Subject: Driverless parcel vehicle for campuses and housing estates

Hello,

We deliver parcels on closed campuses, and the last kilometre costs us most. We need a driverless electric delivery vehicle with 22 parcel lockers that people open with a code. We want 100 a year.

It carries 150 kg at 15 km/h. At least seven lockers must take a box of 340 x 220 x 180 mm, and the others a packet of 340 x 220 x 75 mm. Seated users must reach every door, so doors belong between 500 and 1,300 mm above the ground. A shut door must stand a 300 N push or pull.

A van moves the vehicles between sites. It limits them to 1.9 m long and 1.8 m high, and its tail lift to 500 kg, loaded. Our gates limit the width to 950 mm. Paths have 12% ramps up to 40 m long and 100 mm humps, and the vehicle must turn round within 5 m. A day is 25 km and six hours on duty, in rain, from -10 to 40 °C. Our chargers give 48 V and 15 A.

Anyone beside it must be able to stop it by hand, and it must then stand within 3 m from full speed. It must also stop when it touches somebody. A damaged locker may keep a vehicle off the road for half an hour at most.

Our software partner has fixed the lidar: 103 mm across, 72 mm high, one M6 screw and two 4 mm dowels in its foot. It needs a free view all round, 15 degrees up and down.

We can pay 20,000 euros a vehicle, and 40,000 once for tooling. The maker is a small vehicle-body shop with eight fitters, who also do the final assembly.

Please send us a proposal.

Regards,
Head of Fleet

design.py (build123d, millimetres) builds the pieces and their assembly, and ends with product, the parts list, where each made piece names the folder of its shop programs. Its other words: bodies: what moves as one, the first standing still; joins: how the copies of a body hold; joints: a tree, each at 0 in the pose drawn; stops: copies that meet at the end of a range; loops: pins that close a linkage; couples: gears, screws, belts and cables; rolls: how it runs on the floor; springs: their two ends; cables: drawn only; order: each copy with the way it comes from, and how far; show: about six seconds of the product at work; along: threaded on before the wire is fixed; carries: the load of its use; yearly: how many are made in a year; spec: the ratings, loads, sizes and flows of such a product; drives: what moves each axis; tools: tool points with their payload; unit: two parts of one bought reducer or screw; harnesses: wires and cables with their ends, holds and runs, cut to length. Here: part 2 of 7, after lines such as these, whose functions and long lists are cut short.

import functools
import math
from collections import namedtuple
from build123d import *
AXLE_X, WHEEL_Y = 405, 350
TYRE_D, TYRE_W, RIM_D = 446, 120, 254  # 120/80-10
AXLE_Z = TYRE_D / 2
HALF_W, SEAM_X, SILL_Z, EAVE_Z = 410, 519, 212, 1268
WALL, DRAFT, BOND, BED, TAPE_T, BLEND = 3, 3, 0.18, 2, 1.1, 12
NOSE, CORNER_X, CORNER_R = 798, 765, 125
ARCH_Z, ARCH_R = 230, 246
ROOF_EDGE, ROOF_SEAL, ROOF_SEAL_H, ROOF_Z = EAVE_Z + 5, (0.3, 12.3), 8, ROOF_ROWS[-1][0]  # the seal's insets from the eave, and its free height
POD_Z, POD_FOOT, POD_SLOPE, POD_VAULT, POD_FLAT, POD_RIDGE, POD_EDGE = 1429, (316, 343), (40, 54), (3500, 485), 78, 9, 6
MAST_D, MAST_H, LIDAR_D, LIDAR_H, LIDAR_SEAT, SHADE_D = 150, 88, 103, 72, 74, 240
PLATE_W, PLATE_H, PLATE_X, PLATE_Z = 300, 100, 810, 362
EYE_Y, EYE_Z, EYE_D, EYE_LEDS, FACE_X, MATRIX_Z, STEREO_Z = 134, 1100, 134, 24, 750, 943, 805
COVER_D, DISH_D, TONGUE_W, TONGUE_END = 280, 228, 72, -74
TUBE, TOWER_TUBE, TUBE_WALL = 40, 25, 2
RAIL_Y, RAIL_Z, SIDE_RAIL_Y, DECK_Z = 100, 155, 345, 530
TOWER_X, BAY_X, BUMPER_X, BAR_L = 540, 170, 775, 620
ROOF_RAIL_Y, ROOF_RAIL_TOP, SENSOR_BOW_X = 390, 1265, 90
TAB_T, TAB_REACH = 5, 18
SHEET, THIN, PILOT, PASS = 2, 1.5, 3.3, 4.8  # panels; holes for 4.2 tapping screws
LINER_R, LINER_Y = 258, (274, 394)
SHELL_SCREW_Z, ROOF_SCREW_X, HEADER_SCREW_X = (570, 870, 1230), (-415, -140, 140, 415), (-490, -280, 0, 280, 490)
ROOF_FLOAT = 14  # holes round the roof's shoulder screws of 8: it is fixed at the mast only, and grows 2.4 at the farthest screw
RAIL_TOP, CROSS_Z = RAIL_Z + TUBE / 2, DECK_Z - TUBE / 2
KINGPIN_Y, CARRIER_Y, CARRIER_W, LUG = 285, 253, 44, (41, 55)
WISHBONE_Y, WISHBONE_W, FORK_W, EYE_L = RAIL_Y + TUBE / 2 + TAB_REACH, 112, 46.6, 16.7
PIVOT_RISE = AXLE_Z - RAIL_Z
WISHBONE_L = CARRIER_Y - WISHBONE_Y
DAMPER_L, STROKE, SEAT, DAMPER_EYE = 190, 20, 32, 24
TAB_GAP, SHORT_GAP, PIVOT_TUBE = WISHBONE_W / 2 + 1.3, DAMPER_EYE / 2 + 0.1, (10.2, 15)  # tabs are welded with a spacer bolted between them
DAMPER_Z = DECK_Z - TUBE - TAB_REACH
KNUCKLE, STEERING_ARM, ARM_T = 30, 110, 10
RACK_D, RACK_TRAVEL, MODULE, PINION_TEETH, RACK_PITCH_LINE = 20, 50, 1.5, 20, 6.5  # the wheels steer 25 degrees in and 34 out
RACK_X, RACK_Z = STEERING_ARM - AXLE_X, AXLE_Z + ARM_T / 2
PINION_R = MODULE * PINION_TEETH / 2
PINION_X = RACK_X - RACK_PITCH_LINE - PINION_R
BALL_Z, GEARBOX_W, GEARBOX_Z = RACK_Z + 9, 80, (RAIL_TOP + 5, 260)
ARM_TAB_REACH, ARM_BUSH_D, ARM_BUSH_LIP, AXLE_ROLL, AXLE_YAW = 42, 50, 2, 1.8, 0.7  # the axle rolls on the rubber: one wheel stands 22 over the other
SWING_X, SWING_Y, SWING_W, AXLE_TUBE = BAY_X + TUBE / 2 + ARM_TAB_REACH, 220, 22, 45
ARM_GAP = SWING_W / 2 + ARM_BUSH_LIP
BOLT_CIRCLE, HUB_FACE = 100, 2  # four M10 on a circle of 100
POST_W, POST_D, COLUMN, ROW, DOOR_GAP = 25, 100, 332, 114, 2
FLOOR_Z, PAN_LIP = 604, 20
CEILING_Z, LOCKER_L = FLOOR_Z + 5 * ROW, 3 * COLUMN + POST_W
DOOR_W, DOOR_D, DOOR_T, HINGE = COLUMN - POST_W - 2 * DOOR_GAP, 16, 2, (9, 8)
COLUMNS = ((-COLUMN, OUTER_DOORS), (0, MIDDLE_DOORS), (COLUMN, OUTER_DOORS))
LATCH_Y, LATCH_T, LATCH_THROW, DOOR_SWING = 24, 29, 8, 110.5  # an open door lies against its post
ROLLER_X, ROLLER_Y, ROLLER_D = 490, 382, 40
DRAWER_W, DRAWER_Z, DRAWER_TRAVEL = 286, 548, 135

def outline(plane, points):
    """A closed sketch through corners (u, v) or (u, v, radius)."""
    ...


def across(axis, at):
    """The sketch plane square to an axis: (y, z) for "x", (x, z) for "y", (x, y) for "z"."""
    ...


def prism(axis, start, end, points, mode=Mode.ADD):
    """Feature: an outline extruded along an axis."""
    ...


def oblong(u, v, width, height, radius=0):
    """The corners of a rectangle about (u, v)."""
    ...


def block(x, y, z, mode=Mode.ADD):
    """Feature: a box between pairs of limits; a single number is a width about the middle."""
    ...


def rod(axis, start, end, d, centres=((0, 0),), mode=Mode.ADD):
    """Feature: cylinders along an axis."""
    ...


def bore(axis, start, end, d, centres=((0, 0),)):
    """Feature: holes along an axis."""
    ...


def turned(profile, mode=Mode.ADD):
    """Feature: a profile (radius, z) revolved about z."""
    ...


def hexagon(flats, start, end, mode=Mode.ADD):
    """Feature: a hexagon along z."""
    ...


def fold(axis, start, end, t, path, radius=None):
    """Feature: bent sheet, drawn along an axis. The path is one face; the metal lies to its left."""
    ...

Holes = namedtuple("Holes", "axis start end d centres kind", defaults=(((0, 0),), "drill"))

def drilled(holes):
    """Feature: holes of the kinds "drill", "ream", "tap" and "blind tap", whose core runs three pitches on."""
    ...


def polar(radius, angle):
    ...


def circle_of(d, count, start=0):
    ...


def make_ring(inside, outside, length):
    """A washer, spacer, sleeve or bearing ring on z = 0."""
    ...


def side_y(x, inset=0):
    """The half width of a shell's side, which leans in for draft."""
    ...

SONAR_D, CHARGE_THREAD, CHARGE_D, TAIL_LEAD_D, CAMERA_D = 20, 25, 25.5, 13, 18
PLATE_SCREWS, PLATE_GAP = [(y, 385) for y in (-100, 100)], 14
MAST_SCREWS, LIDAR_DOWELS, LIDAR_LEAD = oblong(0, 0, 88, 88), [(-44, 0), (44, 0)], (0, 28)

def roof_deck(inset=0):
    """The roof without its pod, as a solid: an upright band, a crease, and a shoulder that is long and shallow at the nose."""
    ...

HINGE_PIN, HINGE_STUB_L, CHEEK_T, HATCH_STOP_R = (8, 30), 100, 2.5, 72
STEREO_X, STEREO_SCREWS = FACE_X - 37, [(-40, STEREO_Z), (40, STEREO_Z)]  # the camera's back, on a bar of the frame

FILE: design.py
def make_mask_tape():
    """Lies in the window's corner."""
    r = CORNER_R - 2 * WALL - BED
    with BuildPart() as tape:
        rod("y", -300, 300, 2 * r)
        bore("y", -300, 300, 2 * (r - TAPE_T))
        block(12, 600, (0, r), Mode.INTERSECT)
    return tape.part


def make_eye_ring():
    return make_ring(EYE_D - 12, EYE_D + 12, 5)


def make_number_plate():
    with BuildPart() as plate:
        fold("y", -PLATE_H / 2, PLATE_H / 2, 1.5, [(-PLATE_W / 2, 12.5), (-PLATE_W / 2, 0), (PLATE_W / 2, 0), (PLATE_W / 2, 12.5)])
        bore("z", 0, 2, PASS, [(y, z - PLATE_Z) for y, z in PLATE_SCREWS])
    return plate.part


BLOCK_WALL, BLOCK_FILLET, BOSS_D, INSERT_HOLE, INSERT_DEPTH = 2.5, 1.25, 13, 7.1, 16


def insert_hole(axis, depth):
    """Feature: the tapered hole of a heat-set insert, which is drawn without its knurl."""
    with BuildSketch(across(axis, 0)) as mouth:
        Circle(INSERT_HOLE / 2)
    extrude(mouth.sketch, depth, taper=0.55, mode=Mode.SUBTRACT)


def make_shell_block():
    """Glued inside a pillar."""
    x = TOWER_X + TOWER_TUBE / 2
    reach = lambda dx: side_y(x + dx, WALL + 0.1) - SIDE_RAIL_Y
    with BuildPart() as lug:
        prism("z", -12, 12, [(0, -12), (19, -11.5), (19, 20), (60, reach(60) - 10), (60, reach(60)), (0, reach(0))])
        prism("y", -20, 80, [(0, -12), (60, -11), (60, 11), (0, 12)], Mode.INTERSECT)
        fillet(lug.edges().filter_by(lambda edge: edge.center().X > 1), BLOCK_WALL + BLOCK_FILLET)
        offset(amount=-BLOCK_WALL, openings=lug.faces().sort_by(Axis.X)[0])
        with BuildSketch(across("x", 0)):
            Circle(BOSS_D / 2)
        extrude(amount=INSERT_DEPTH + 1, taper=-1)
        insert_hole("x", INSERT_DEPTH)
    return lug.part


ROOF_BLOCK_L, ROOF_BLOCK_H, ROOF_BLOCK_STEP = 80, 24, ROOF_EDGE + 1 - ROOF_RAIL_TOP - SHEET


def make_roof_block():
    """Glued inside the roof's rim."""
    back, seal, wall = -12, HALF_W - ROOF_SEAL[1] - 1 - ROOF_RAIL_Y, BLOCK_WALL
    under_roof = lambda inset: Pos(0, -ROOF_RAIL_Y, -ROOF_RAIL_TOP - SHEET) * roof_deck(WALL + BOND + inset)
    section = lambda z, inset, low, high: outline(across("z", z), oblong(0, (low + high) / 2, ROOF_BLOCK_L - 2 * inset, high - low))
    with BuildPart() as cores:
        extrude(section(0, wall, back + wall, seal - wall), ROOF_BLOCK_H - wall, taper=1)
        extrude(section(ROOF_BLOCK_STEP, wall, seal, 20), ROOF_BLOCK_H - wall - ROOF_BLOCK_STEP, taper=1)
        fillet(cores.edges().filter_by(lambda edge: edge.center().Z > ROOF_BLOCK_STEP + 1), BLOCK_FILLET)
        add(under_roof(wall), mode=Mode.INTERSECT)
        with BuildSketch():
            Circle(BOSS_D / 2 - 0.5)
            Rectangle(wall, 60)
        extrude(amount=ROOF_BLOCK_H, taper=-1, mode=Mode.SUBTRACT)
    with BuildPart() as lug:
        extrude(section(ROOF_BLOCK_STEP, 0, back, 20), ROOF_BLOCK_H - ROOF_BLOCK_STEP, taper=1)
        add(under_roof(0), mode=Mode.INTERSECT)
        loft([section(0, 0.2, back + 0.2, seal - 0.2), section(ROOF_BLOCK_STEP, 0, back, seal)], ruled=True)
        add(cores.part, mode=Mode.SUBTRACT)
        insert_hole("z", ROOF_BLOCK_H - wall)
    return lug.part


SIDE_SONARS = [(-176, 505), (211, 505)]
SKIRT_SCREW_X, SKIRT_SCREW_Y, SILL_SCREW_X, SILL_LIP_Z = (-380, -190, 190, 380), 384, (-80, 80), 200
GUIDE_NOTCH_X = ROLLER_X - 18


def make_skirt_right():
    with BuildPart() as skirt:
        fold("x", 1 - SEAM_X, SEAM_X - 1, SHEET, [(374, SILL_LIP_Z - SHEET), (394, SILL_LIP_Z - SHEET), (HALF_W, 224), (HALF_W, DECK_Z + 2 * SHEET), (375, DECK_Z + 2 * SHEET)])
        for s in (-1, 1):
            bore("y", 360, 420, 2 * ARCH_R, [(s * AXLE_X, ARCH_Z)])
            block((s * (AXLE_X - ARCH_R), s * 600), (360, 420), (150, ARCH_Z), Mode.SUBTRACT)
            block((s * GUIDE_NOTCH_X, s * 600), (360, 420), (DECK_Z - 3, 600), Mode.SUBTRACT)
        bore("y", 400, 420, SONAR_D, SIDE_SONARS)
        bore("z", DECK_Z, 540, PASS, [(x, SKIRT_SCREW_Y) for x in SKIRT_SCREW_X])
        bore("z", 190, 202, PASS, [(x, SKIRT_SCREW_Y - 3) for x in SILL_SCREW_X])
    return skirt.part


def make_skirt_left():
    with BuildPart() as skirt:
        mirror(make_skirt_right(), Plane.XZ)
    return skirt.part


def make_header():
    with BuildPart() as header:
        top = ROOF_RAIL_TOP + SHEET
        fold("x", 1 - SEAM_X, SEAM_X - 1, SHEET, [(HALF_W, CEILING_Z + PAN_LIP + 4), (HALF_W, top), (ROOF_RAIL_Y - 12, top)])
        for s in (-1, 1):
            block((s * (GUIDE_NOTCH_X - 4), s * 600), (400, 420), (1190, 1243), Mode.SUBTRACT)
        bore("z", 1260, top, PASS, [(x, ROOF_RAIL_Y) for x in HEADER_SCREW_X])
        bore("z", 1260, top, ROOF_FLOAT, [(x, ROOF_RAIL_Y) for x in ROOF_SCREW_X])
    return header.part


LINER_SCREW_Y, LINER_FLAT = (295, SIDE_RAIL_Y), 26  # at the crown: screws, half the flat
LINER_BEND = LINER_R - LINER_FLAT
STAY_W, STAY_T, STAY_FOOT, STAY_TIP, STAY_LEAN, STAY_PASS = 25, 3, 35, 12, 30, 5.5
STAY_HOLES = [Holes("z", 0, -STAY_T, 5, kind="tap")]
# Where a stay lies on each flank of a liner: z points to the wheel, x up the stay.
STAY_SEATS = [Pos(0, SIDE_RAIL_Y, LINER_FLAT) * Rot(0, 0, turn) * Pos(LINER_FLAT, 0, 0) * Rot(0, 90 - STAY_LEAN, 0) * Pos(0, 0, LINER_BEND + SHEET) * Rot(0, 180, 0) for turn in (0, 180)]


def make_arch_liner():
    reach = LINER_R + SHEET
    with BuildPart() as liner:
        fold("y", *LINER_Y, SHEET, [(reach, 19), (reach, reach), (-reach, reach), (-reach, 19)], LINER_BEND)
        bore("z", LINER_R - 1, reach, PASS, [(0, y) for y in LINER_SCREW_Y])
        with Locations(*STAY_SEATS):
            Hole(STAY_PASS / 2, 2 * SHEET)
    return liner.part


def make_liner_stay():
    """Its foot is welded under a side rail; its tip holds a liner's flank off the tyre. The liner lies on z = 0."""
    leg = (LINER_R + SHEET - STAY_T - STAY_SEATS[0].position.Z) / math.cos(math.radians(STAY_LEAN))
    run, rise = polar(STAY_FOOT, 90 - STAY_LEAN)
    with BuildPart() as stay:
        fold("y", -STAY_W / 2, STAY_W / 2, STAY_T, [(leg + run, rise), (leg, 0), (-STAY_TIP, 0)])
        drilled(STAY_HOLES)
    return stay.part


MAST_HOLES = [Holes("z", 0, 14, 6, MAST_SCREWS, "blind tap"), Holes("z", LIDAR_SEAT, LIDAR_SEAT - 8, 6.6),
              Holes("z", LIDAR_SEAT, LIDAR_SEAT - 8, 20, [LIDAR_LEAD]), Holes("z", LIDAR_SEAT, LIDAR_SEAT - 8, 4, LIDAR_DOWELS, "ream")]
MAST_SEAL, LIDAR_SEAL, CORD, GLAND = 138, 102, 3, 2.3  # bores of the O-rings; their cord, free and squeezed
MAST_OUTSIDE = [(MAST_SEAL / 2, 0), (MAST_SEAL / 2, GLAND), (MAST_D / 2 - 2, GLAND), (MAST_D / 2 - 1.5, GLAND + 0.5), (MAST_D / 2 - 1.5, MAST_H - 22), (MAST_D / 2, MAST_H - 20), (MAST_D / 2, MAST_H - 3), (MAST_D / 2 - 3, MAST_H)]
MAST_BORE, SEAL_SEAT = LIDAR_D + 1, (LIDAR_D + 2 * GLAND, 4)
MAST_GROOVE = (MAST_D / 2 - 2.5, 19, 2)  # over the foot ring: root, height, width
MAST_PORT, MAST_PORT_Z, MAST_PORT_X = (25, 36), 42, MAST_D / 2 - 5  # hole and spot face at the rear


def make_mast():
    with BuildPart() as mast:
        turned([(0, 0), *MAST_OUTSIDE, (0, MAST_H)])
        bore("z", 0, LIDAR_SEAT - 8, MAST_BORE)
        bore("z", LIDAR_SEAT, MAST_H, MAST_BORE)
        bore("z", MAST_H - SEAL_SEAT[1], MAST_H, SEAL_SEAT[0])
        root, z, width = MAST_GROOVE
        turned(oblong(root + 2, z + width / 2, 4, width), Mode.SUBTRACT)
        for d, start in zip(MAST_PORT, (0, MAST_PORT_X)):
            bore("x", start, MAST_D, d, [(0, MAST_PORT_Z)])
        drilled(MAST_HOLES)
    return mast.part


def make_mast_plug():
    hole, face = (d / 2 for d in MAST_PORT)
    with BuildPart() as plug:
        turned([(0, -10), (hole - 0.8, -10), (hole + 0.3, -8), (hole + 0.3, 0), (face - 2, 0), (face - 2, 2.5, 1.5), (0, 3)])
    return plug.part


def make_o_ring(inside):
    with BuildPart() as ring:
        Torus((inside + CORD) / 2, CORD / 2)
    return ring.part


def make_lidar():
    r = LIDAR_D / 2
    with BuildPart() as lidar:
        turned([(0, 0), (r, 0), (r, 17), (r - 1, 18), (r - 1, 56), (r, 57), (r, LIDAR_H, 2), (0, LIDAR_H)])
        bore("z", 0, 10, 6)
        bore("z", 0, 6, 4.1, LIDAR_DOWELS)
    return lidar.part


CAP_D, CAP_Z, SHADE_SCREWS = 116, (-14, 8), circle_of(80, 3)
CAP_HOLES = [Holes("z", CAP_Z[1], 0, 3, SHADE_SCREWS, "tap")]


def make_lidar_cap():
    with BuildPart() as cap:
        rod("z", *CAP_Z, CAP_D)
        bore("z", CAP_Z[0], 0, LIDAR_D + 0.2)
        drilled(CAP_HOLES)
    return cap.part


def make_sun_shade():
    with BuildPart() as shade:
        rod("z", 0, SHEET, SHADE_D)
        bore("z", 0, SHEET, 3.4, SHADE_SCREWS)
    return shade.part


BAR_SCREW_Y, BAR_LEAD_Y, BAR_GROMMET = (-220, 220), 40, (20, 15, 25)


def make_contact_rail():
    with BuildPart() as rail:
        block((0, 10), BAR_L, 36)
        bore("x", 0, 10, 6, [(y, 0) for y in BAR_SCREW_Y])
        sockets("Contact rail")
    return rail.part


def make_contact_bar():
    with BuildPart() as bar:
        prism("y", -BAR_L / 2, BAR_L / 2, [(10, -19), (66, -19, 18), (66, 19, 18), (10, 19)])
        prism("y", 4 - BAR_L / 2, BAR_L / 2 - 4, [(18, -15), (62, -15, 14), (62, 15, 14), (18, 15)], Mode.SUBTRACT)
    return bar.part


# ---- Frame. Tubes lie along x about their middle.


def tube(length, holes=(), size=(TUBE, TUBE), radius=3):
    with BuildPart() as piece:
        prism("x", -length / 2, length / 2, oblong(0, 0, *size, radius))
        prism("x", -length / 2, length / 2, oblong(0, 0, *(s - 2 * TUBE_WALL for s in size), radius - TUBE_WALL), Mode.SUBTRACT)
        drilled(holes)
    return piece.part


def wall_holes(side, d, places, size=TUBE, through=False):
    """Holes in a tube's top (side 1) or bottom (side -1) wall."""
    return Holes("z", side * size / 2, side * (-size / 2 if through else size / 2 - TUBE_WALL), d, [(x, 0) for x in places])


def screw_holes(places, size=TUBE):
    """An M6 screw clamps the top wall; its head and the key pass the bottom one."""
    return [wall_holes(1, 6.6, places, size), wall_holes(-1, 11.5, places, size)]


SLIM = (TOWER_TUBE, TOWER_TUBE)
TOWER_H = ROOF_RAIL_TOP - TOWER_TUBE - DECK_Z
TOWER_MID = DECK_Z + TOWER_H / 2
DECK_SCREW_X, GUIDE_SCREW_X, BULKHEAD_SCREW_Z = (-280, 0, 280), ROLLER_X + 13, (620, 760, 900, 1040, 1180)
FOOT_SCREWS = [(TOWER_X + 6, y) for y in (-280, -90, 90, 280)]
VENT, SLIM_VENT = [wall_holes(-1, 5, [25])], [wall_holes(-1, 5, [25], TOWER_TUBE)]
TUBE_HOLES = {
    "bumper tube": [*screw_holes(BAR_SCREW_Y), wall_holes(1, BAR_GROMMET[0], [BAR_LEAD_Y], through=True)],
    "side rail": [wall_holes(1, PILOT, [*DECK_SCREW_X, -GUIDE_SCREW_X, GUIDE_SCREW_X]), wall_holes(-1, PILOT, [-AXLE_X, AXLE_X])],
    "cross member": [*VENT, wall_holes(-1, PILOT, [-LINER_SCREW_Y[0], LINER_SCREW_Y[0]]), Holes("z", TUBE / 2, TUBE / 2 - TUBE_WALL, PILOT, [(y, TOWER_X - x) for x, y in FOOT_SCREWS])],
    "tower post": [*screw_holes([z - TOWER_MID for z in SHELL_SCREW_Z], TOWER_TUBE), wall_holes(-1, PILOT, [z - TOWER_MID for z in BULKHEAD_SCREW_Z], TOWER_TUBE)],
    "camera bar": screw_holes([y for y, _ in STEREO_SCREWS], TOWER_TUBE),
    "roof rail": [wall_holes(1, ROOF_FLOAT, ROOF_SCREW_X, TOWER_TUBE, through=True), wall_holes(1, PILOT, HEADER_SCREW_X, TOWER_TUBE)]}


def make_lower_rail():
    return tube(2 * BUMPER_X - TUBE, VENT)


def make_bumper_tube():
    return tube(BAR_L - 10, TUBE_HOLES["bumper tube"])


def make_tie_tube():
    return tube(2 * RAIL_Y - TUBE, VENT)


def make_frame_post():
    return tube(DECK_Z - TUBE - RAIL_TOP, TUBE_HOLES["frame post"])


def make_wishbone_rail():
    return tube(TOWER_X - BAY_X - TUBE, VENT)


def make_side_rail():
    return tube(2 * TOWER_X + TUBE, TUBE_HOLES["side rail"])


def make_cross_member():
    return tube(2 * SIDE_RAIL_Y - TUBE, TUBE_HOLES["cross member"])


def make_tower_post():
    return tube(TOWER_H, TUBE_HOLES["tower post"], SLIM)


def make_roof_rail():
    return tube(2 * TOWER_X + TOWER_TUBE, TUBE_HOLES["roof rail"], SLIM)


def make_roof_bow():
    return tube(2 * ROOF_RAIL_Y - TOWER_TUBE, TUBE_HOLES["roof bow"], SLIM)


CAMERA_STUB_L = STEREO_X - TOWER_X - 1.5 * TOWER_TUBE


def make_camera_stub():
    return tube(CAMERA_STUB_L, SLIM_VENT, SLIM)


def make_camera_bar():
    return tube(2 * SIDE_RAIL_Y + TOWER_TUBE, TUBE_HOLES["camera bar"], SLIM)


def make_hinge_stub():
    return tube(HINGE_STUB_L, (), SLIM)


CABLE_RAIL, LONG_RAIL_L, SHORT_RAIL_L = (12, 3), 2 * TOWER_X + 20, TOWER_X - BAY_X + 20
DECK_LANES = {"trunk": 0, "left hose": -135, "right hose": 135}
SHORT_RAILS = {"steering": (-1, -50), "motor": (1, -170), "battery": (1, 170)}  # under the cross members: end, y
ROOF_LANES = {"sensor": 215, "screen": 275, "aerial": -275}


def cable_rail(length):
    """Flat bar that a loom is tied to."""
    with BuildPart() as rail:
        block(length, *CABLE_RAIL)
    return rail.part


def make_long_cable_rail():
    return cable_rail(LONG_RAIL_L)


def make_short_cable_rail():
    return cable_rail(SHORT_RAIL_L)


def make_pivot_tab():
    """The pivot is the z axis; the foot lies toward -x."""
    with BuildPart() as tab:
        prism("z", -TAB_T / 2, TAB_T / 2, [(-TAB_REACH, -16), (16, -16, 15), (16, 16, 15), (-TAB_REACH, 16)])
        bore("z", -TAB_T, TAB_T, 10.3)
    return tab.part


def make_arm_tab():
    """Lies like a pivot tab, and backs the lip of a trailing arm's bush."""
    half = ARM_BUSH_D / 2 + 9
    with BuildPart() as tab:
        prism("z", -TAB_T / 2, TAB_T / 2, [(-ARM_TAB_REACH, -half), (half, -half, half - 1), (half, half, half - 1), (-ARM_TAB_REACH, half)])
        bore("z", -TAB_T, TAB_T, 10.3)
    return tab.part


GEARBOX_SCREWS, ANGLE_SENSOR_SCREWS = oblong(0, 0, 56, 60), [(-13, 0), (13, 0)]


def make_rack_plate():
    with BuildPart() as plate:
        prism("z", 0, 5, oblong(0, 0, 90, 2 * RAIL_Y + 10, 5))
        bore("z", 0, 5, 6.6, GEARBOX_SCREWS)
        bore("z", 0, 5, 5, ANGLE_SENSOR_SCREWS)
        bore("z", 0, 5, 11)
    return plate.part


BATTERY, BATTERY_BOLTS = (280, 440, 220), oblong(0, 0, 200, 476)


def make_battery_tray():
    half, top = BAY_X - 23, SILL_LIP_Z + SHEET
    with BuildPart() as pan:
        fold("y", -389, 389, SHEET, [(half, RAIL_TOP), (half, top), (-half, top), (-half, RAIL_TOP)])
        for x, y in oblong(0, 0, 2 * half, 2 * HALF_W):
            prism("z", RAIL_TOP, top, oblong(x, y, 20, 80), Mode.SUBTRACT)
        bore("z", SILL_LIP_Z, top, 9, BATTERY_BOLTS)
        bore("z", SILL_LIP_Z, SILL_LIP_Z + SHEET, PILOT, [(x, s * (SKIRT_SCREW_Y - 3)) for x in SILL_SCREW_X for s in (-1, 1)])
    return pan.part


ANTENNA_X, ANTENNA_SCREWS, IMU_SCREWS = 210, [(-20, 0), (20, 0)], [(-24, 0), (24, 0)]


def make_sensor_plate():
    with BuildPart() as plate:
        prism("z", 0, SHEET, oblong(0, 0, 2 * ANTENNA_X + 120, 140, 10))
        bore("z", 0, SHEET, 4.5, [(x + u, v) for x in (-ANTENNA_X, ANTENNA_X) for u, v in ANTENNA_SCREWS] + IMU_SCREWS)
        bore("z", 0, SHEET, 14, MAST_SCREWS)
    return plate.part


BRACKET_H = POD_Z - WALL - ROOF_RAIL_TOP - 2 * SHEET


def make_mast_bracket():
    high = BRACKET_H
    with BuildPart() as bracket:
        fold("y", -62, 62, SHEET, [(-145, 0), (-122, 0), (-65, high), (65, high), (122, 0), (145, 0)])
        bore("z", high, high + SHEET, 6.6, MAST_SCREWS)
        bore("z", high, high + SHEET, 40, [LIDAR_LEAD])
    return bracket.part


DECK_LEAD, GROMMET = (255, 20), (30, 24, 35)  # hole, bore, flange
DOCK_SCREWS, PAWL_AT, TROLLEY_HOOKS = [(-30, 18), (30, 18)], (-230, -230), [(GUIDE_SCREW_X, s * 392) for s in (-1, 1)]
KEEPER_W, KEEPER_T = 60, 8
KEEPER_X, KEEPER_Y, KEEPER_Z = (-330, 330), SIDE_RAIL_Y - TUBE / 2 - KEEPER_T, 558


def make_deck():
    with BuildPart() as deck:
        prism("z", 0, SHEET, oblong(0, 0, 2 * SEAM_X - 2, 2 * HALF_W - 10, 4))
        bore("z", 0, SHEET, PASS, [(x, s * SIDE_RAIL_Y) for x in (*DECK_SCREW_X, -GUIDE_SCREW_X, GUIDE_SCREW_X) for s in (-1, 1)])
        bore("z", 0, SHEET, PILOT, [(x, s * SKIRT_SCREW_Y) for x in SKIRT_SCREW_X for s in (-1, 1)])
        bore("z", 0, SHEET, PILOT, [(DOCK_X + x, y) for x, y in DOCK_SCREWS])
        bore("z", 0, SHEET, GROMMET[0], [DECK_LEAD])
        bore("z", 0, SHEET, 8, and_opposite(TROLLEY_HOOKS))
        prism("z", 0, SHEET, oblong(PAWL_AT[0], TUBE / 2 - SIDE_RAIL_Y + 25, PAWL_T + 10, 52, 2), Mode.SUBTRACT)
        for x in KEEPER_X:
            prism("z", 0, SHEET, oblong(x, KEEPER_Y + 46, KEEPER_W + 8, 100, 3), Mode.SUBTRACT)
    return deck.part


def make_grommet(panel, sizes=GROMMET):
    hole, inside, outside = sizes
    with BuildPart() as grommet:
        rod("z", -2, panel + 2, outside)
        bore("z", 0, panel, outside)
        rod("z", 0, panel, hole)
        bore("z", -2, panel + 2, inside)
    return grommet.part


def make_locker_guide():
    """A channel for the locker's rollers; its screws, and the holes that a trolley hooks into, stand beside their track."""
    with BuildPart() as guide:
        fold("y", 2 - HALF_W, HALF_W - 2, SHEET, [(-12, 13), (-12, 0), (25, 0), (25, 13)])
        bore("z", 0, SHEET, PASS, [(GUIDE_SCREW_X - ROLLER_X, s * SIDE_RAIL_Y) for s in (-1, 1)])
        bore("z", 0, SHEET, 8, [(x - ROLLER_X, y) for x, y in TROLLEY_HOOKS])
    return guide.part


ROLLER_CHEEK_X, ROLLER_CHEEK = ROLLER_X + 14, (6, 25, 40)


def roller_cheek():
    """Stands beside a corner roller, and keeps the block in its track."""
    with BuildPart() as cheek:
        prism("x", -ROLLER_CHEEK[0] / 2, ROLLER_CHEEK[0] / 2, oblong(0, 0, *ROLLER_CHEEK[1:], 4))
    return cheek.part


def make_lower_cheek():
    return roller_cheek()


def make_upper_cheek():
    return roller_cheek()


# ---- Wheels. z is the axle, outward from the tyre's middle.


def make_tyre():
    r, w, seat = TYRE_D / 2, TYRE_W / 2, RIM_D / 2
    half = [(seat, 26), (seat, 42), (seat + 13, 42), (seat + 16, 52), (seat + 45, w + 2, 50), (r - 3, w - 4, 22), (r, 14)]
    inside = [(seat + 18, 34), (seat + 45, w - 7, 30), (r - 13, w - 13, 16)]
    both = lambda points: points + [(p[0], -p[1], *p[2:]) for p in points[::-1]]
    with BuildPart() as tyre:
        turned(both(half) + both(inside)[::-1])
        for z in (-27, -9, 9, 27):
            turned(oblong(r, z, 12, 5), Mode.SUBTRACT)
        for s in (-1, 1):
            turned(oblong(seat + 66, s * (w - 1), 3, 3, 1))  # sidewall rib
        with Locations((0, 0, -47), (0, 0, 47)):
            with PolarLocations(r - 3, 56):
                Box(18, 4, 24, mode=Mode.SUBTRACT)
    return tyre.part


WHEEL_BOLTS, HUB_PILOT = circle_of(BOLT_CIRCLE, 4, 45), 58


def make_rim():
    """10 x 3.25 inch, with a hump behind each bead.."""
    r = RIM_D / 2
    outside = [(r + 12, 44), (r + 12, 42), (r, 42), (r, 25), (r + 1.5, 24), (r + 1.5, 18), (r - 10, 12)]
    inside = [(r - 12, 13), (r - 0.5, 19), (r - 0.5, 23.5), (r - 2, 24.5), (r - 2, 42), (r, 44)]
    back = lambda points: [(u, -v) for u, v in points[::-1]]
    with BuildPart() as rim:
        turned(outside + back(outside) + back(inside) + inside)
        turned([(HUB_PILOT / 2 + 0.1, HUB_FACE), (r - 11, HUB_FACE), (r - 11, HUB_FACE + 4), (HUB_PILOT / 2 + 0.1, HUB_FACE + 4)])
        bore("z", 0, 10, 11, WHEEL_BOLTS)
        bore("z", 0, 10, 28, circle_of(180, 8, 22.5))
        rod("z", HUB_FACE + 4, 36, 8, [(0, r - 19)])  # valve stem
    return rim.part


DISH_Z, COVER_Z, COVER_T = 54, (44.1, 62), 2


def tongue(grow, top=DISH_D):
    half = TONGUE_W / 2 + grow
    return [(-half, top), (-half, TONGUE_END - grow, 18 + grow), (half, TONGUE_END - grow, 18 + grow), (half, top)]


@functools.cache
def cover_body(inset=0):
    """A dish inside a raised rim, crossed by a tongue."""
    r, (low, high), side = COVER_D / 2, COVER_Z, 0.41 * inset
    with BuildPart() as body:
        turned([(0, low - 6 - inset), (r + 1 - inset, low - 6 - inset), (r - 1 - inset, high - inset, 5 - inset), (r - 9 + 0.2 * inset, high - inset, 6 - inset),
                (DISH_D / 2 + 0.2 * inset, DISH_Z - inset), (0, DISH_Z - inset)])
        loft([outline(across("z", z - inset), tongue(grow - side, r - 14)) for z, grow in ((DISH_Z - 1, 3), (DISH_Z + 4, -2))], ruled=True)
    return body.part


def make_wheel_cover():
    with BuildPart() as cover:
        add(cover_body())
        add(cover_body(COVER_T), mode=Mode.SUBTRACT)
        block(300, 300, (0, COVER_Z[0]), Mode.SUBTRACT)
    return cover.part


def make_wheel_inlay():
    """The sunk red field."""
    with BuildPart() as inlay:
        rod("z", 0, 2, DISH_D - 2)
        prism("z", 0, 2, tongue(3), Mode.SUBTRACT)
    return inlay.part


CLIP_T = 0.8


def make_cover_clip():
    """Its slanted leg presses 0.4 on the edge behind the rim's hump, and so draws the cover onto the rim.."""
    r, top = RIM_D / 2, DISH_Z - COVER_T
    with BuildPart() as clip:
        fold("y", -12, 12, CLIP_T, [(r - 6.5, 16.3), (r + 0.8, 20.3), (r - 17, top), (r - 39, top)], 4 * CLIP_T)
    return clip.part


# ---- Front suspension and steering

HUB_Z, HUB_BEARING = (-42, 10), (25, 47, 12)  # 6005
DISC_D, DISC_T, DISC_SEAT, DISC_PILOT, DISC_SCREWS = 160, 4, -26, 62, circle_of(76, 6)
HUB_HOLES = [Holes("z", HUB_FACE, HUB_FACE - 16, 10, WHEEL_BOLTS, "tap"), Holes("z", DISC_SEAT, DISC_SEAT + 14, 5, DISC_SCREWS, "blind tap")]
HUB_OUTSIDE = [(DISC_PILOT / 2 - 1, HUB_Z[0]), (DISC_PILOT / 2, HUB_Z[0] + 1), (DISC_PILOT / 2, DISC_SEAT), (44, DISC_SEAT), (44, HUB_FACE - 16), (63, HUB_FACE - 16), (64, HUB_FACE - 15),
               (64, HUB_FACE - 1), (63, HUB_FACE), (HUB_PILOT / 2, HUB_FACE), (HUB_PILOT / 2, HUB_Z[1] - 1), (HUB_PILOT / 2 - 1, HUB_Z[1])]
HUB_SEAT, HUB_STEPS = HUB_BEARING[1] / 2 - 0.01, (HUB_Z[0] + HUB_BEARING[2], HUB_Z[1] - HUB_BEARING[2])
HUB_INSIDE = [(HUB_SEAT + 0.6, HUB_Z[0]), (HUB_SEAT, HUB_Z[0] + 1), (HUB_SEAT, HUB_STEPS[0]), (21, HUB_STEPS[0]), (21, HUB_STEPS[1]), (HUB_SEAT, HUB_STEPS[1]), (HUB_SEAT, HUB_Z[1] - 1), (HUB_SEAT + 0.6, HUB_Z[1])]
SCRUB, SPINDLE_WASHER = WHEEL_Y - KINGPIN_Y, (17, 30, 5)
SPINDLE = [(14.5, KNUCKLE / 2), (14.5, SCRUB + HUB_Z[0]), (HUB_BEARING[0] / 2, SCRUB + HUB_Z[0], 0.4), (HUB_BEARING[0] / 2, SCRUB + HUB_Z[1] - 2),
           (HUB_BEARING[0] / 2 - 0.6, SCRUB + HUB_Z[1] - 1), (8, SCRUB + HUB_Z[1] - 1), (8, SCRUB + 34), (6.5, SCRUB + 35.5)]


def make_hub():
    with BuildPart() as hub:
        turned(HUB_OUTSIDE + HUB_INSIDE[::-1])
        drilled(HUB_HOLES)
    return hub.part


@functools.cache
def make_bearing_ring(inside, outside, width):
    with BuildPart() as ring:
        add(make_ring(inside, outside, width))
        chamfer(ring.edges().filter_by(GeomType.CIRCLE), width / 20)
    return ring.part


def make_bearing_spacer():
    return make_ring(26, 30, HUB_STEPS[1] - HUB_STEPS[0])


def make_brake_disc():
    with BuildPart() as disc:
        rod("z", 0, DISC_T, DISC_D)
        bore("z", 0, DISC_T, DISC_PILOT + 0.3)
        bore("z", 0, DISC_T, 5.4, DISC_SCREWS)
        bore("z", 0, DISC_T, 6, circle_of(DISC_D - 24, 18))
    return disc.part


KNUCKLE_H = 2 * LUG[0] - 2.2
KNUCKLE_HOLES = [Holes("z", KNUCKLE_H / 2, -KNUCKLE_H / 2, 14, kind="ream")]


def make_knuckle():
    """One piece with its spindle, which lies along y."""
    with BuildPart() as knuckle:
        block(KNUCKLE, KNUCKLE, KNUCKLE_H)
        revolve(outline(Plane.XY, [(0, SPINDLE[0][1]), *SPINDLE, (0, SPINDLE[-1][1])]), Axis.Y)
        drilled(KNUCKLE_HOLES)
    return knuckle.part


CALIPER_X, CALIPER_BRACKET_T, CALIPER_SCREWS = -78, 6, [(-56, -28), (-56, 28)]


def make_caliper_bracket():
    """Welded to the front of the knuckle, in whose coordinates it is drawn."""
    x, z = CALIPER_SCREWS[1]
    half = [(-KNUCKLE / 2, z + 4), (x - 10, z + 11, 9), (x - 10, z - 10, 6), (x + 4, z - 16, 8)]
    with BuildPart() as bracket:
        prism("y", -CALIPER_BRACKET_T / 2, CALIPER_BRACKET_T / 2, half + [(p[0], -p[1], *p[2:]) for p in half[::-1]])
        bore("y", -CALIPER_BRACKET_T, CALIPER_BRACKET_T, 8.5, CALIPER_SCREWS)
    return bracket.part


def make_brake_caliper():
    """In the knuckle's coordinates. Pads, piston and slide pins are left undrawn."""
    foot, disc = CALIPER_BRACKET_T / 2, SCRUB + DISC_SEAT
    with BuildPart() as caliper:
        prism("y", foot + 10, disc + 10, oblong(CALIPER_X, 0, 46, 60, 10))
        rod("y", foot + 1, foot + 10, 38, [(CALIPER_X, 0)])
        rod("y", foot, foot + 18, 18, CALIPER_SCREWS)
        rod("z", -40, 40, 7, [(CALIPER_X - 8, foot + 18)])  # a bleed nipple at each end, for either hand
        bore("y", disc - DISC_T - 0.3, disc + 0.3, DISC_D + 4)
        bore("y", foot, foot + 16, 8, CALIPER_SCREWS)
    return caliper.part


STEERING_ARM_HOLES = [Holes("z", ARM_T / 2, -ARM_T / 2, 8.2, [(STEERING_ARM, CARRIER_Y - KINGPIN_Y)])]


def make_steering_arm():
    x, y = STEERING_ARM_HOLES[0].centres[0]
    with BuildPart() as arm:
        prism("z", -ARM_T / 2, ARM_T / 2, [(KNUCKLE / 2, 15), (KNUCKLE / 2, -10), (45, -10, 30), (x + 8, y - 19, 12), (x + 18, y + 7, 12), (45, 15, 30)])
        drilled(STEERING_ARM_HOLES)
    return arm.part


CARRIER_HOLES = [Holes("x", CARRIER_W / 2, -CARRIER_W / 2, 12, [(0, -PIVOT_RISE), (0, PIVOT_RISE)], "ream"), Holes("z", LUG[1], -LUG[1], 12, [(0, KINGPIN_Y - CARRIER_Y)], "ream")]


def make_carrier():
    reach = KINGPIN_Y - CARRIER_Y + 16
    half = [(3, LUG[0], 7), (reach, LUG[0], 2), (reach, LUG[1], 2), (13, LUG[1], 7), (13, PIVOT_RISE + 13, 12), (-13, PIVOT_RISE + 13, 12)]
    with BuildPart() as carrier:
        prism("x", -CARRIER_W / 2, CARRIER_W / 2, half + [(y, -z, r) for y, z, r in half[::-1]])
        block(DAMPER_EYE + 0.2, 120, (LUG[1], 100), Mode.SUBTRACT)
        drilled(CARRIER_HOLES)
    return carrier.part


SLEEVE_D, BUSH_SEAT, JOURNAL = 25, PIVOT_TUBE[1] + 2, PIVOT_TUBE[1] - 0.04  # f7 once it is plated


def make_wishbone_sleeve():
    return make_ring(BUSH_SEAT, SLEEVE_D, WISHBONE_W)


def make_wishbone_pivot_tube():
    """The bolt clamps it between the tabs; the bushes run on it."""
    return make_ring(PIVOT_TUBE[0], JOURNAL, 2 * TAB_GAP)


def make_arm_pivot_tube():
    return make_ring(*PIVOT_TUBE, 2 * ARM_GAP)


def make_wishbone_eye():
    return make_ring(10, SLEEVE_D, EYE_L)


def make_wishbone_web():
    root, tip, fork = SLEEVE_D / 2, WISHBONE_L - SLEEVE_D / 2, FORK_W / 2 + 1
    half = [(WISHBONE_W / 2 - 3, root), (fork + EYE_L - 2, tip), (fork, tip), (fork, tip - 22, 8)]
    with BuildPart() as web:
        prism("z", -3, 3, half + [(-p[0], *p[1:]) for p in half[::-1]])
        prism("z", -3, 3, [(-32, root + 14, 8), (32, root + 14, 8), (26, tip - 38, 8), (-26, tip - 38, 8)], Mode.SUBTRACT)
    return web.part


PISTON_Z, DAMPER_BALL, BUMP_RUBBER = 70, 17, (10, 28, 25)  # the rubber meets the body after 8 of the 20 mm of stroke


def damper_eye(z):
    """Feature: the socket of a damper's ball."""
    rod("x", -7, 7, 24, [(0, z)])
    bore("x", -7, 7, DAMPER_BALL - 2, [(0, z)])
    with Locations((0, 0, z)):
        Sphere(DAMPER_BALL / 2 + 0.03, rotation=(0, 90, 0), mode=Mode.SUBTRACT)


def make_damper_ball():
    """Its bolt, along z, clamps it; the eye turns on the ball."""
    with BuildPart() as ball:
        Sphere(DAMPER_BALL / 2)
        rod("z", -SHORT_GAP, SHORT_GAP, 13.5)
        bore("z", -SHORT_GAP, SHORT_GAP, 10.05)
    return ball.part

def make_damper_body():
    """The lower eye is the origin, its bolt along x."""
    with BuildPart() as body:
        turned([(0, 10), (6, 10), (6, SEAT - 8), (23, SEAT - 4), (23, SEAT), (15, SEAT), (15, 120), (0, 120)])
        bore("z", PISTON_Z - STROKE - 10, PISTON_Z + STROKE + 10, 24.1)
        bore("z", PISTON_Z, 120, 10.1)
        damper_eye(0)
    return body.part


def make_damper_rod():
    top = DAMPER_L - SEAT
    with BuildPart() as piston:
        turned([(0, PISTON_Z - 10), (12, PISTON_Z - 10), (12, PISTON_Z + 10), (5, PISTON_Z + 10), (5, top - 5), (15.8, top - 5), (15.8, top), (23, top), (23, top + 4), (6, top + 8), (6, DAMPER_L - 10), (0, DAMPER_L - 10)])
        damper_eye(DAMPER_L)
    return piston.part


SPRING_D, SPRING_WIRE, SPRING_L = 46, 7, DAMPER_L - 2 * SEAT


def make_road_spring():
    """The coils' envelope."""
    return make_ring(SPRING_D - 2 * SPRING_WIRE, SPRING_D, SPRING_L)


RACK_L, RACK_FLAT, RACK_TEETH, GUIDE_L = 2 * WISHBONE_Y + 22, WISHBONE_Y - 16, 27, 12
RACK_STOP_Y = GEARBOX_W / 2 + GUIDE_L + RACK_TRAVEL + 2.5
RACK_HOLES = [Holes("z", 0, -RACK_D / 2, 8, [(0, -WISHBONE_Y), (0, WISHBONE_Y)], "tap"), Holes("z", RACK_D / 2, -RACK_D / 2, 5, [(0, -RACK_STOP_Y), (0, RACK_STOP_Y)], "ream")]
RACK_CUT = RACK_TEETH * math.pi * MODULE


def make_rack():
    """Along y, its teeth toward -x."""
    pitch, slope = math.pi * MODULE, math.tan(math.radians(20))
    gap = [(-RACK_PITCH_LINE - h, s * (pitch / 4 + h * slope)) for h, s in ((-1.25 * MODULE, -1), (-1.25 * MODULE, 1), (2, 1), (2, -1))]
    with BuildPart() as rack:
        rod("y", -RACK_L / 2, RACK_L / 2, RACK_D)
        block((-RACK_D, -RACK_PITCH_LINE - MODULE), RACK_CUT, RACK_D, Mode.SUBTRACT)
        with BuildSketch():
            with GridLocations(0, pitch, 1, RACK_TEETH):
                Polygon(*gap, align=None)
        extrude(amount=RACK_D, both=True, mode=Mode.SUBTRACT)
        for s in (-1, 1):
            block(RACK_D, (s * RACK_FLAT, s * RACK_L), (0, RACK_D), Mode.SUBTRACT)
        drilled(RACK_HOLES)
    return rack.part


PINION_W, PINION_BORE, KEY, BACKLASH = 24, 14, 5, 0.12
PINION_BEARING, PINION_SPACER = (25, 37, 7), 3  # 6805
PINION_HUB, PINION_END = PINION_BEARING[0] + 0.01, PINION_W / 2 + PINION_SPACER + PINION_BEARING[2]


def make_pinion():
    base = PINION_R * math.cos(math.radians(20))
    involute = lambda r: math.tan(a := math.acos(base / r)) - a
    half = lambda r: (math.pi * MODULE / 2 - BACKLASH) / (2 * PINION_R) + involute(PINION_R) - involute(max(r, base))
    flank = lambda r, s: (r * math.cos(half(r)), s * r * math.sin(half(r)))
    root, tip = PINION_R - 1.25 * MODULE, PINION_R + MODULE
    with BuildSketch() as tooth:
        with BuildLine():
            for s in (-1, 1):
                Spline(*[flank(base + (tip - base) * k / 4, s) for k in range(5)])
            Line(flank(tip, -1), flank(tip, 1))
            Polyline(flank(base, -1), flank(root - 1, -1), flank(root - 1, 1), flank(base, 1))
        make_face()
    with BuildPart() as pinion:
        with BuildSketch():
            Circle(root)
            with PolarLocations(0, PINION_TEETH):
                add(tooth.sketch)
        extrude(amount=PINION_W / 2, both=True)
        rod("z", -PINION_END, PINION_END, PINION_HUB)
        chamfer([edge for k in (0, -1) for edge in pinion.edges().group_by(Axis.Z)[k]], 0.5)
        bore("z", -PINION_END, PINION_END, PINION_BORE)
        block((0, PINION_BORE / 2 + 2.3), KEY, 2 * PINION_END, Mode.SUBTRACT)  # DIN 6885 keyway
    return pinion.part


STEERING_MOTOR_SCREWS, GEARBOX_H = circle_of(70, 4, 45), GEARBOX_Z[1] - GEARBOX_Z[0]
RACK_BORE, RACK_AXIS, MOTOR_PILOT = 25, (RACK_X - PINION_X, RACK_Z - GEARBOX_Z[0]), 40
BEARING_FLOOR = RACK_AXIS[1] - PINION_END
PINION_BORES = {"sensor": (0, BEARING_FLOOR - 5, 40), "shoulder": (BEARING_FLOOR - 5, BEARING_FLOOR, 34),
                "bearings": (BEARING_FLOOR, GEARBOX_H, PINION_BEARING[1]), "pilot": (GEARBOX_H - 4, GEARBOX_H, MOTOR_PILOT)}
GEARBOX_HOLES = [Holes("z", GEARBOX_H, GEARBOX_H - 12, 5, STEERING_MOTOR_SCREWS, "blind tap"), Holes("z", 0, 14, 6, GEARBOX_SCREWS, "blind tap")]


def make_rack_housing():
    with BuildPart() as housing:
        block((-36, 44), GEARBOX_W, (0, GEARBOX_H))
        for step in PINION_BORES.values():
            bore("z", *step)
        bore("y", -GEARBOX_W / 2, GEARBOX_W / 2, RACK_BORE, [RACK_AXIS])
        drilled(GEARBOX_HOLES)
    return housing.part


RACK_GUIDE, GUIDE_BORE = [(12, -18), (12.53, -17), (12.53, 0), (17, 0), (17, GUIDE_L)], RACK_D + 0.12  # pressing closes the bore by 0.05


def make_rack_guide():
    with BuildPart() as guide:
        turned([(0, -18), *RACK_GUIDE, (0, GUIDE_L)])
        bore("z", -18, GUIDE_L, GUIDE_BORE)
    return guide.part


BELLOWS_L = RACK_FLAT - 1 - GEARBOX_W / 2


def make_bellows():
    """The ear clamp on each cuff is left out."""
    folds = [(16.6, 0), (16.6, 10), *[(26 - 9 * (k % 2), 15 + 5.5 * k) for k in range(11)], (RACK_D / 2 - 0.3, BELLOWS_L - 6), (RACK_D / 2 - 0.3, BELLOWS_L)]
    with BuildPart() as bellows:
        turned(folds + [(r + 1.5, z) for r, z in folds[::-1]])
    return bellows.part


STEERING_MOTOR_H, SHAFT_END = 168, RACK_Z - PINION_END - GEARBOX_Z[1]


def make_steering_motor():
    with BuildPart() as motor:
        prism("z", 0, 8, oblong(0, 0, 62, 62, 5))
        turned([(0, -3), (MOTOR_PILOT / 2 - 0.02, -3), (MOTOR_PILOT / 2 - 0.02, 0), (28, 0), (28, 68), (26, 68), (26, 72), (28.5, 72), (28.5, 150), (24, 150), (24, STEERING_MOTOR_H, 3), (0, STEERING_MOTOR_H)])
        bore("z", 0, 8, 5.5, STEERING_MOTOR_SCREWS)
        bore("z", -3, 30, 17.1)
    return motor.part


def make_steering_shaft():
    with BuildPart() as shaft:
        rod("z", SHAFT_END + 2 * PINION_END, 29.9, 17)
        rod("z", SHAFT_END, 0, PINION_BORE - 0.06)
        block((0, PINION_BORE / 2 + 2), KEY - 0.03, (SHAFT_END + 4, SHAFT_END + 40))
    return shaft.part


def make_angle_sensor():
    with BuildPart() as sensor:
        rod("z", 0, 20, 36)
        bore("z", 0, 10, 4, ANGLE_SENSOR_SCREWS)
    return sensor.part


def make_rod_end():
    """ISO 12240-4, M8, female; the bolt is z, the shank lies toward +x."""
    with BuildPart() as end:
        rod("z", -4.5, 4.5, 22)
        rod("x", 9.5, 36, 12.5)
        prism("x", 31, 36, circle_of(16.2, 6))
        bore("x", 20, 36, 8)
        Sphere(7.97, mode=Mode.SUBTRACT)
    return end.part


def make_rod_end_ball():
    with BuildPart() as ball:
        Sphere(7.94)
        block(20, 20, 12, Mode.INTERSECT)
        bore("z", -6, 6, 8.05)
    return ball.part


def make_tie_rod():
    with BuildPart() as stud:
        rod("z", -70, 0, 8)
    return stud.part


# ---- Rear axle. The origin is the middle of the axle.

SWING_L, CLAMP_SCREWS, CAP_EYE_Z = AXLE_X - SWING_X, [(-34, 0), (34, 0)], DAMPER_Z - DAMPER_L - AXLE_Z
AXLE_BEARING = (20, 42, 12)  # 6004
AXLE_PAD, ARM_DEPTH = (46, 24), 36  # half length and half height of the axle's pads
TRAILING_ARM_HOLES = [Holes("z", -AXLE_PAD[1] - ARM_DEPTH, -AXLE_PAD[1], 8.5, CLAMP_SCREWS)]
AXLE_CAP_HOLES = [Holes("y", CARRIER_W / 2, -CARRIER_W / 2, 10.2, [(0, CAP_EYE_Z)]), Holes("z", AXLE_PAD[1], AXLE_PAD[1] + 20, 8, CLAMP_SCREWS, "tap")]


def make_trailing_arm():
    """Bolted flat under the axle's pad, so that it takes the drive and brake torque."""
    end, top, eye = AXLE_PAD[0], -AXLE_PAD[1], ARM_BUSH_D / 2 + 8
    with BuildPart() as arm:
        prism("y", -SWING_W / 2, SWING_W / 2, [(-SWING_L - eye, 8 - eye, eye - 1), (-60, top - ARM_DEPTH, 60), (end, top - ARM_DEPTH, 4), (end, top), (-58, top, 20),
                                               (10 - SWING_L, eye, eye - 1), (-SWING_L - eye, eye, eye - 1)])
        bore("y", -SWING_W, SWING_W, ARM_BUSH_D, [(-SWING_L, 0)])
        drilled(TRAILING_ARM_HOLES)
    return arm.part


def make_trailing_arm_bush():
    """Half of a rubber bush. Its voids lie above and below the tube, so it is soft up and down and firm fore and aft."""
    with BuildPart() as bush:
        rod("z", -SWING_W / 2, 0, ARM_BUSH_D + 0.6)
        rod("z", 0, ARM_BUSH_LIP, ARM_BUSH_D + 8)
        bore("z", -SWING_W, SWING_W, PIVOT_TUBE[1] - 0.4)
        for s in (-1, 1):
            prism("z", -SWING_W, SWING_W, oblong(0, s * 16.5, 20, 6, 2.9), Mode.SUBTRACT)
    return bush.part


def make_axle_cap():
    end, foot = AXLE_PAD
    half = [(end, foot), (end, foot + 20, 3), (17, foot + 20, 7), (12, CAP_EYE_Z + 13, 11)]
    with BuildPart() as cap:
        prism("y", -CARRIER_W / 2, CARRIER_W / 2, half + [(-p[0], *p[1:]) for p in half[::-1]])
        block(100, DAMPER_EYE + 0.2, (CAP_EYE_Z - 14, 100), Mode.SUBTRACT)
        drilled(AXLE_CAP_HOLES)
    return cap.part


FINAL_STAGE, FIRST_STAGE = (126, 28), (96, 24)  # pitch diameters of wheel and pinion; teeth and splines are left off
LAYSHAFT = circle_of(sum(FINAL_STAGE), 1, 120)[0]
INPUT_SHAFT = tuple(a + b for a, b in zip(LAYSHAFT, circle_of(sum(FIRST_STAGE), 1, 130)[0]))
MOTOR_FACE, MOTOR_FLANGE, MOTOR_SCREWS, AXLE_END = -30, 156, circle_of(140, 4, 55), 302


def make_transaxle_case():
    with BuildPart() as case:
        for d, centre in ((144, (0, 0)), (114, LAYSHAFT), (70, INPUT_SHAFT)):
            rod("y", MOTOR_FACE, 64, d, [centre])
        rod("y", MOTOR_FACE, MOTOR_FACE + 12, MOTOR_FLANGE, [INPUT_SHAFT])
        rod("y", -AXLE_END, AXLE_END, AXLE_TUBE)
        for s in (-1, 1):
            block(2 * AXLE_PAD[0], (s * SWING_Y - CARRIER_W / 2, s * SWING_Y + CARRIER_W / 2), 2 * AXLE_PAD[1])
            bore("z", -AXLE_PAD[1], AXLE_PAD[1], 8.5, [(x, s * SWING_Y) for x, _ in CLAMP_SCREWS])
            rod("y", s * (AXLE_END - 34), s * AXLE_END, 56)
            rod("y", s * (AXLE_END - 4), s * AXLE_END, 150)
            bore("y", s * (AXLE_END - 24), s * AXLE_END, AXLE_BEARING[1])
        for d, centre in ((134, (0, 0)), (104, LAYSHAFT), (50, INPUT_SHAFT)):
            bore("y", MOTOR_FACE + 7, 57, d, [centre])
        bore("y", -AXLE_END, AXLE_END, 34)
        bore("y", MOTOR_FACE + 2, 62, 15.1, [LAYSHAFT])
        bore("y", MOTOR_FACE, 62, 20.1, [INPUT_SHAFT])
        bore("y", MOTOR_FACE, MOTOR_FACE + 12, 6, [(INPUT_SHAFT[0] + u, INPUT_SHAFT[1] + v) for u, v in MOTOR_SCREWS])
    return case.part


def make_differential():
    with BuildPart() as cage:
        rod("y", -22.8, 20, 72)
        rod("y", 20, 38, FINAL_STAGE[0] - 0.4)
        rod("y", -34, 66, 33.9)
        bore("y", -34, 66, 20.1)
    return cage.part


def make_layshaft():
    with BuildPart() as shaft:
        rod("y", MOTOR_FACE + 2.1, 61.9, 15)
        rod("y", 19, 41, FINAL_STAGE[1] - 0.4)
        rod("y", 41, 55, FIRST_STAGE[0] - 0.4)
    return shaft.part


def make_input_shaft():
    """z runs from the motor's face into the motor, as on the motor's own pieces."""
    with BuildPart() as shaft:
        rod("z", MOTOR_FACE - 61.9, -0.2, 20)
        rod("z", MOTOR_FACE - 56, MOTOR_FACE - 40, FIRST_STAGE[1] - 0.4)
        hexagon(12, -24, 0, Mode.SUBTRACT)  # spline
    return shaft.part


def make_half_shaft():
    """With its brake drum, in a wheel's coordinates."""
    back = AXLE_END + 1 - WHEEL_Y
    with BuildPart() as shaft:
        turned([(0, 2 - WHEEL_Y), (10, 2 - WHEEL_Y), (10, back), (18, back), (18, HUB_FACE - 16), (65, HUB_FACE - 16), (65, back), (72, back), (72, HUB_FACE, 3),
                (HUB_PILOT / 2, HUB_FACE), (HUB_PILOT / 2, HUB_Z[1], 1), (0, HUB_Z[1])])
        bore("z", HUB_FACE - 16, HUB_FACE, 10, WHEEL_BOLTS)
    return shaft.part


def make_axle_seal():
    shaft, seat = AXLE_BEARING[0] / 2, AXLE_BEARING[1] / 2
    with BuildPart() as seal:
        turned([(seat + 0.2, 0), (seat + 0.2, 7), (shaft + 1, 7), (shaft - 0.6, 2), (shaft - 0.6, 0.5), (shaft + 2, 0.5), (shaft + 3, 5), (seat - 1.8, 5), (seat - 1.8, 0)])
    return seal.part


MOTOR_D, MOTOR_L, ROTOR_D, BRAKE_D, BRAKE_L = 128, 115, 68, 128, 48.4


def make_drive_stator():
    with BuildPart() as motor:
        rod("z", 0, 8, MOTOR_FLANGE)
        rod("z", 0, MOTOR_L, MOTOR_D)
        with Locations((0, 0, 68)):
            with PolarLocations(MOTOR_D / 2, 24):
                Box(8, 6, 90, mode=Mode.SUBTRACT)
        block(50, (54, 74), (30, 90))
        bore("z", 14, MOTOR_L - 14, ROTOR_D + 2)
        bore("z", 0, MOTOR_L, 17.1)
        bore("z", 0, 8, 6.6, MOTOR_SCREWS)
    return motor.part


def make_drive_rotor():
    with BuildPart() as rotor:
        rod("z", 0, MOTOR_L + BRAKE_L + 10, 17)
        rod("z", 14.2, MOTOR_L - 14.2, ROTOR_D)
        hexagon(11.95, -22, 0)
    return rotor.part


# A Bowden cable from a lever behind the screen door turns the arm of the brake's release cam.
RELEASE_R, RELEASE_ANGLE, RELEASE_Z, RELEASE_RUN = 95, -18, 24, 60
RELEASE_ARM = Pos(0, 0, RELEASE_Z) * Rot(0, 0, RELEASE_ANGLE)


def make_parking_brake():
    """With a groove for the release arm's ring, and a bracket for the cable's sheath."""
    r = BRAKE_D / 2
    with BuildPart() as bracket:
        prism("z", -4, 4, [(20, 46), (RELEASE_R + 8, RELEASE_RUN - 8), (RELEASE_R + 8, RELEASE_RUN), (20, RELEASE_RUN)])
        rod("y", RELEASE_RUN - 8, RELEASE_RUN + 10, 10, [(RELEASE_R, 0)])
        bore("y", RELEASE_RUN - 10, RELEASE_RUN + 10, 2.5, [(RELEASE_R, 0)])
    with BuildPart() as brake:
        rod("z", 0, BRAKE_L, BRAKE_D)
        add(RELEASE_ARM * bracket.part)
        turned(oblong(r - 6, RELEASE_Z, 12.2, 4.2), Mode.SUBTRACT)
        bore("z", 0, BRAKE_L, 17.2)
    return brake.part


def make_release_arm():
    with BuildPart() as arm:
        rod("z", -2, 2, BRAKE_D - 1)
        prism("z", -2, 2, [(0, -18), (RELEASE_R + 7, -6, 5), (RELEASE_R + 7, 6, 5), (0, 18)])
        bore("z", -2, 2, BRAKE_D - 24)
    return arm.part


def make_motor_encoder():
    with BuildPart() as encoder:
        rod("z", 0, 20, 52)
        bore("z", 0, 11, 17.1)
    return encoder.part


# ---- Locker block. Pieces of the left side; the right side is the same, turned about z.

POST_X, POST_Y, LOCKER_H = [COLUMN * (k - 1.5) for k in range(4)], POST_D / 2 - HALF_W, CEILING_Z - FLOOR_Z
LOCKER_MID = FLOOR_Z + LOCKER_H / 2
HINGE_AT = [(x - DOOR_W / 2 + HINGE[0], HINGE[1] - HALF_W) for x, _ in COLUMNS]
LATCH_SCREWS, LATCH_LEAD = [(30, -28), (30, 28)], 44
BOLT_X = 5 - LATCH_T
# Behind the doors of a column stands a frame
FRAME_DEPTH, FRAME_T, SEAL_W, SEAL_SQUEEZE = 21, 2.5, (9.5, 4), 2.5
SEAL_X = (HINGE[0] + 5 - DOOR_W / 2, DOOR_W / 2 - 2 * DOOR_T)  # it passes inside the hinge rod
WIRE_Y, SHELF_Y = LATCH_Y + LATCH_LEAD - HALF_W, FRAME_DEPTH + FRAME_T - HALF_W
FLOOR_LEADS, FLOOR_LEAD_D = [(x, WIRE_Y) for x in POST_X[1:]], 16
# The lock box runs under the middle column from side to side
BOX_HALF, BOX_FLANGE, BOX_Z, UNDER_FLOOR = DRAWER_W / 2 + 0.5 + THIN, 30, DRAWER_Z - THIN - 0.2, FLOOR_Z - SHEET
DUCT_W, DUCT_H, DUCT_FLANGE, DUCT_MOUTH = 32, 26, 14.5, BOX_HALF - 10
LONG_DUCT, SHORT_DUCT = (LOCKER_L / 2, 445, (200, 285, 430)), (205, 200, (189,))  # end, end of the flanges, rivets
DUCT_TIE_X, DOCK_TIE, TIE_HOLE, TIE_PITCH = DUCT_MOUTH + 4, (50, -90), 3.5, 8
BOX_RIVETS = [(s * COLUMN / 2 - 11 * s * (abs(y) < 300), y) for s in (-1, 1) for y in (-384, -290, -100, 100, 290, 384)]


def duct_rivets(duct):
    return [(x, s * (DUCT_W / 2 + 7.5)) for x in duct[2] for s in (-1, 1)]


def and_opposite(points):
    return [*points, *((-x, -y) for x, y in points)]
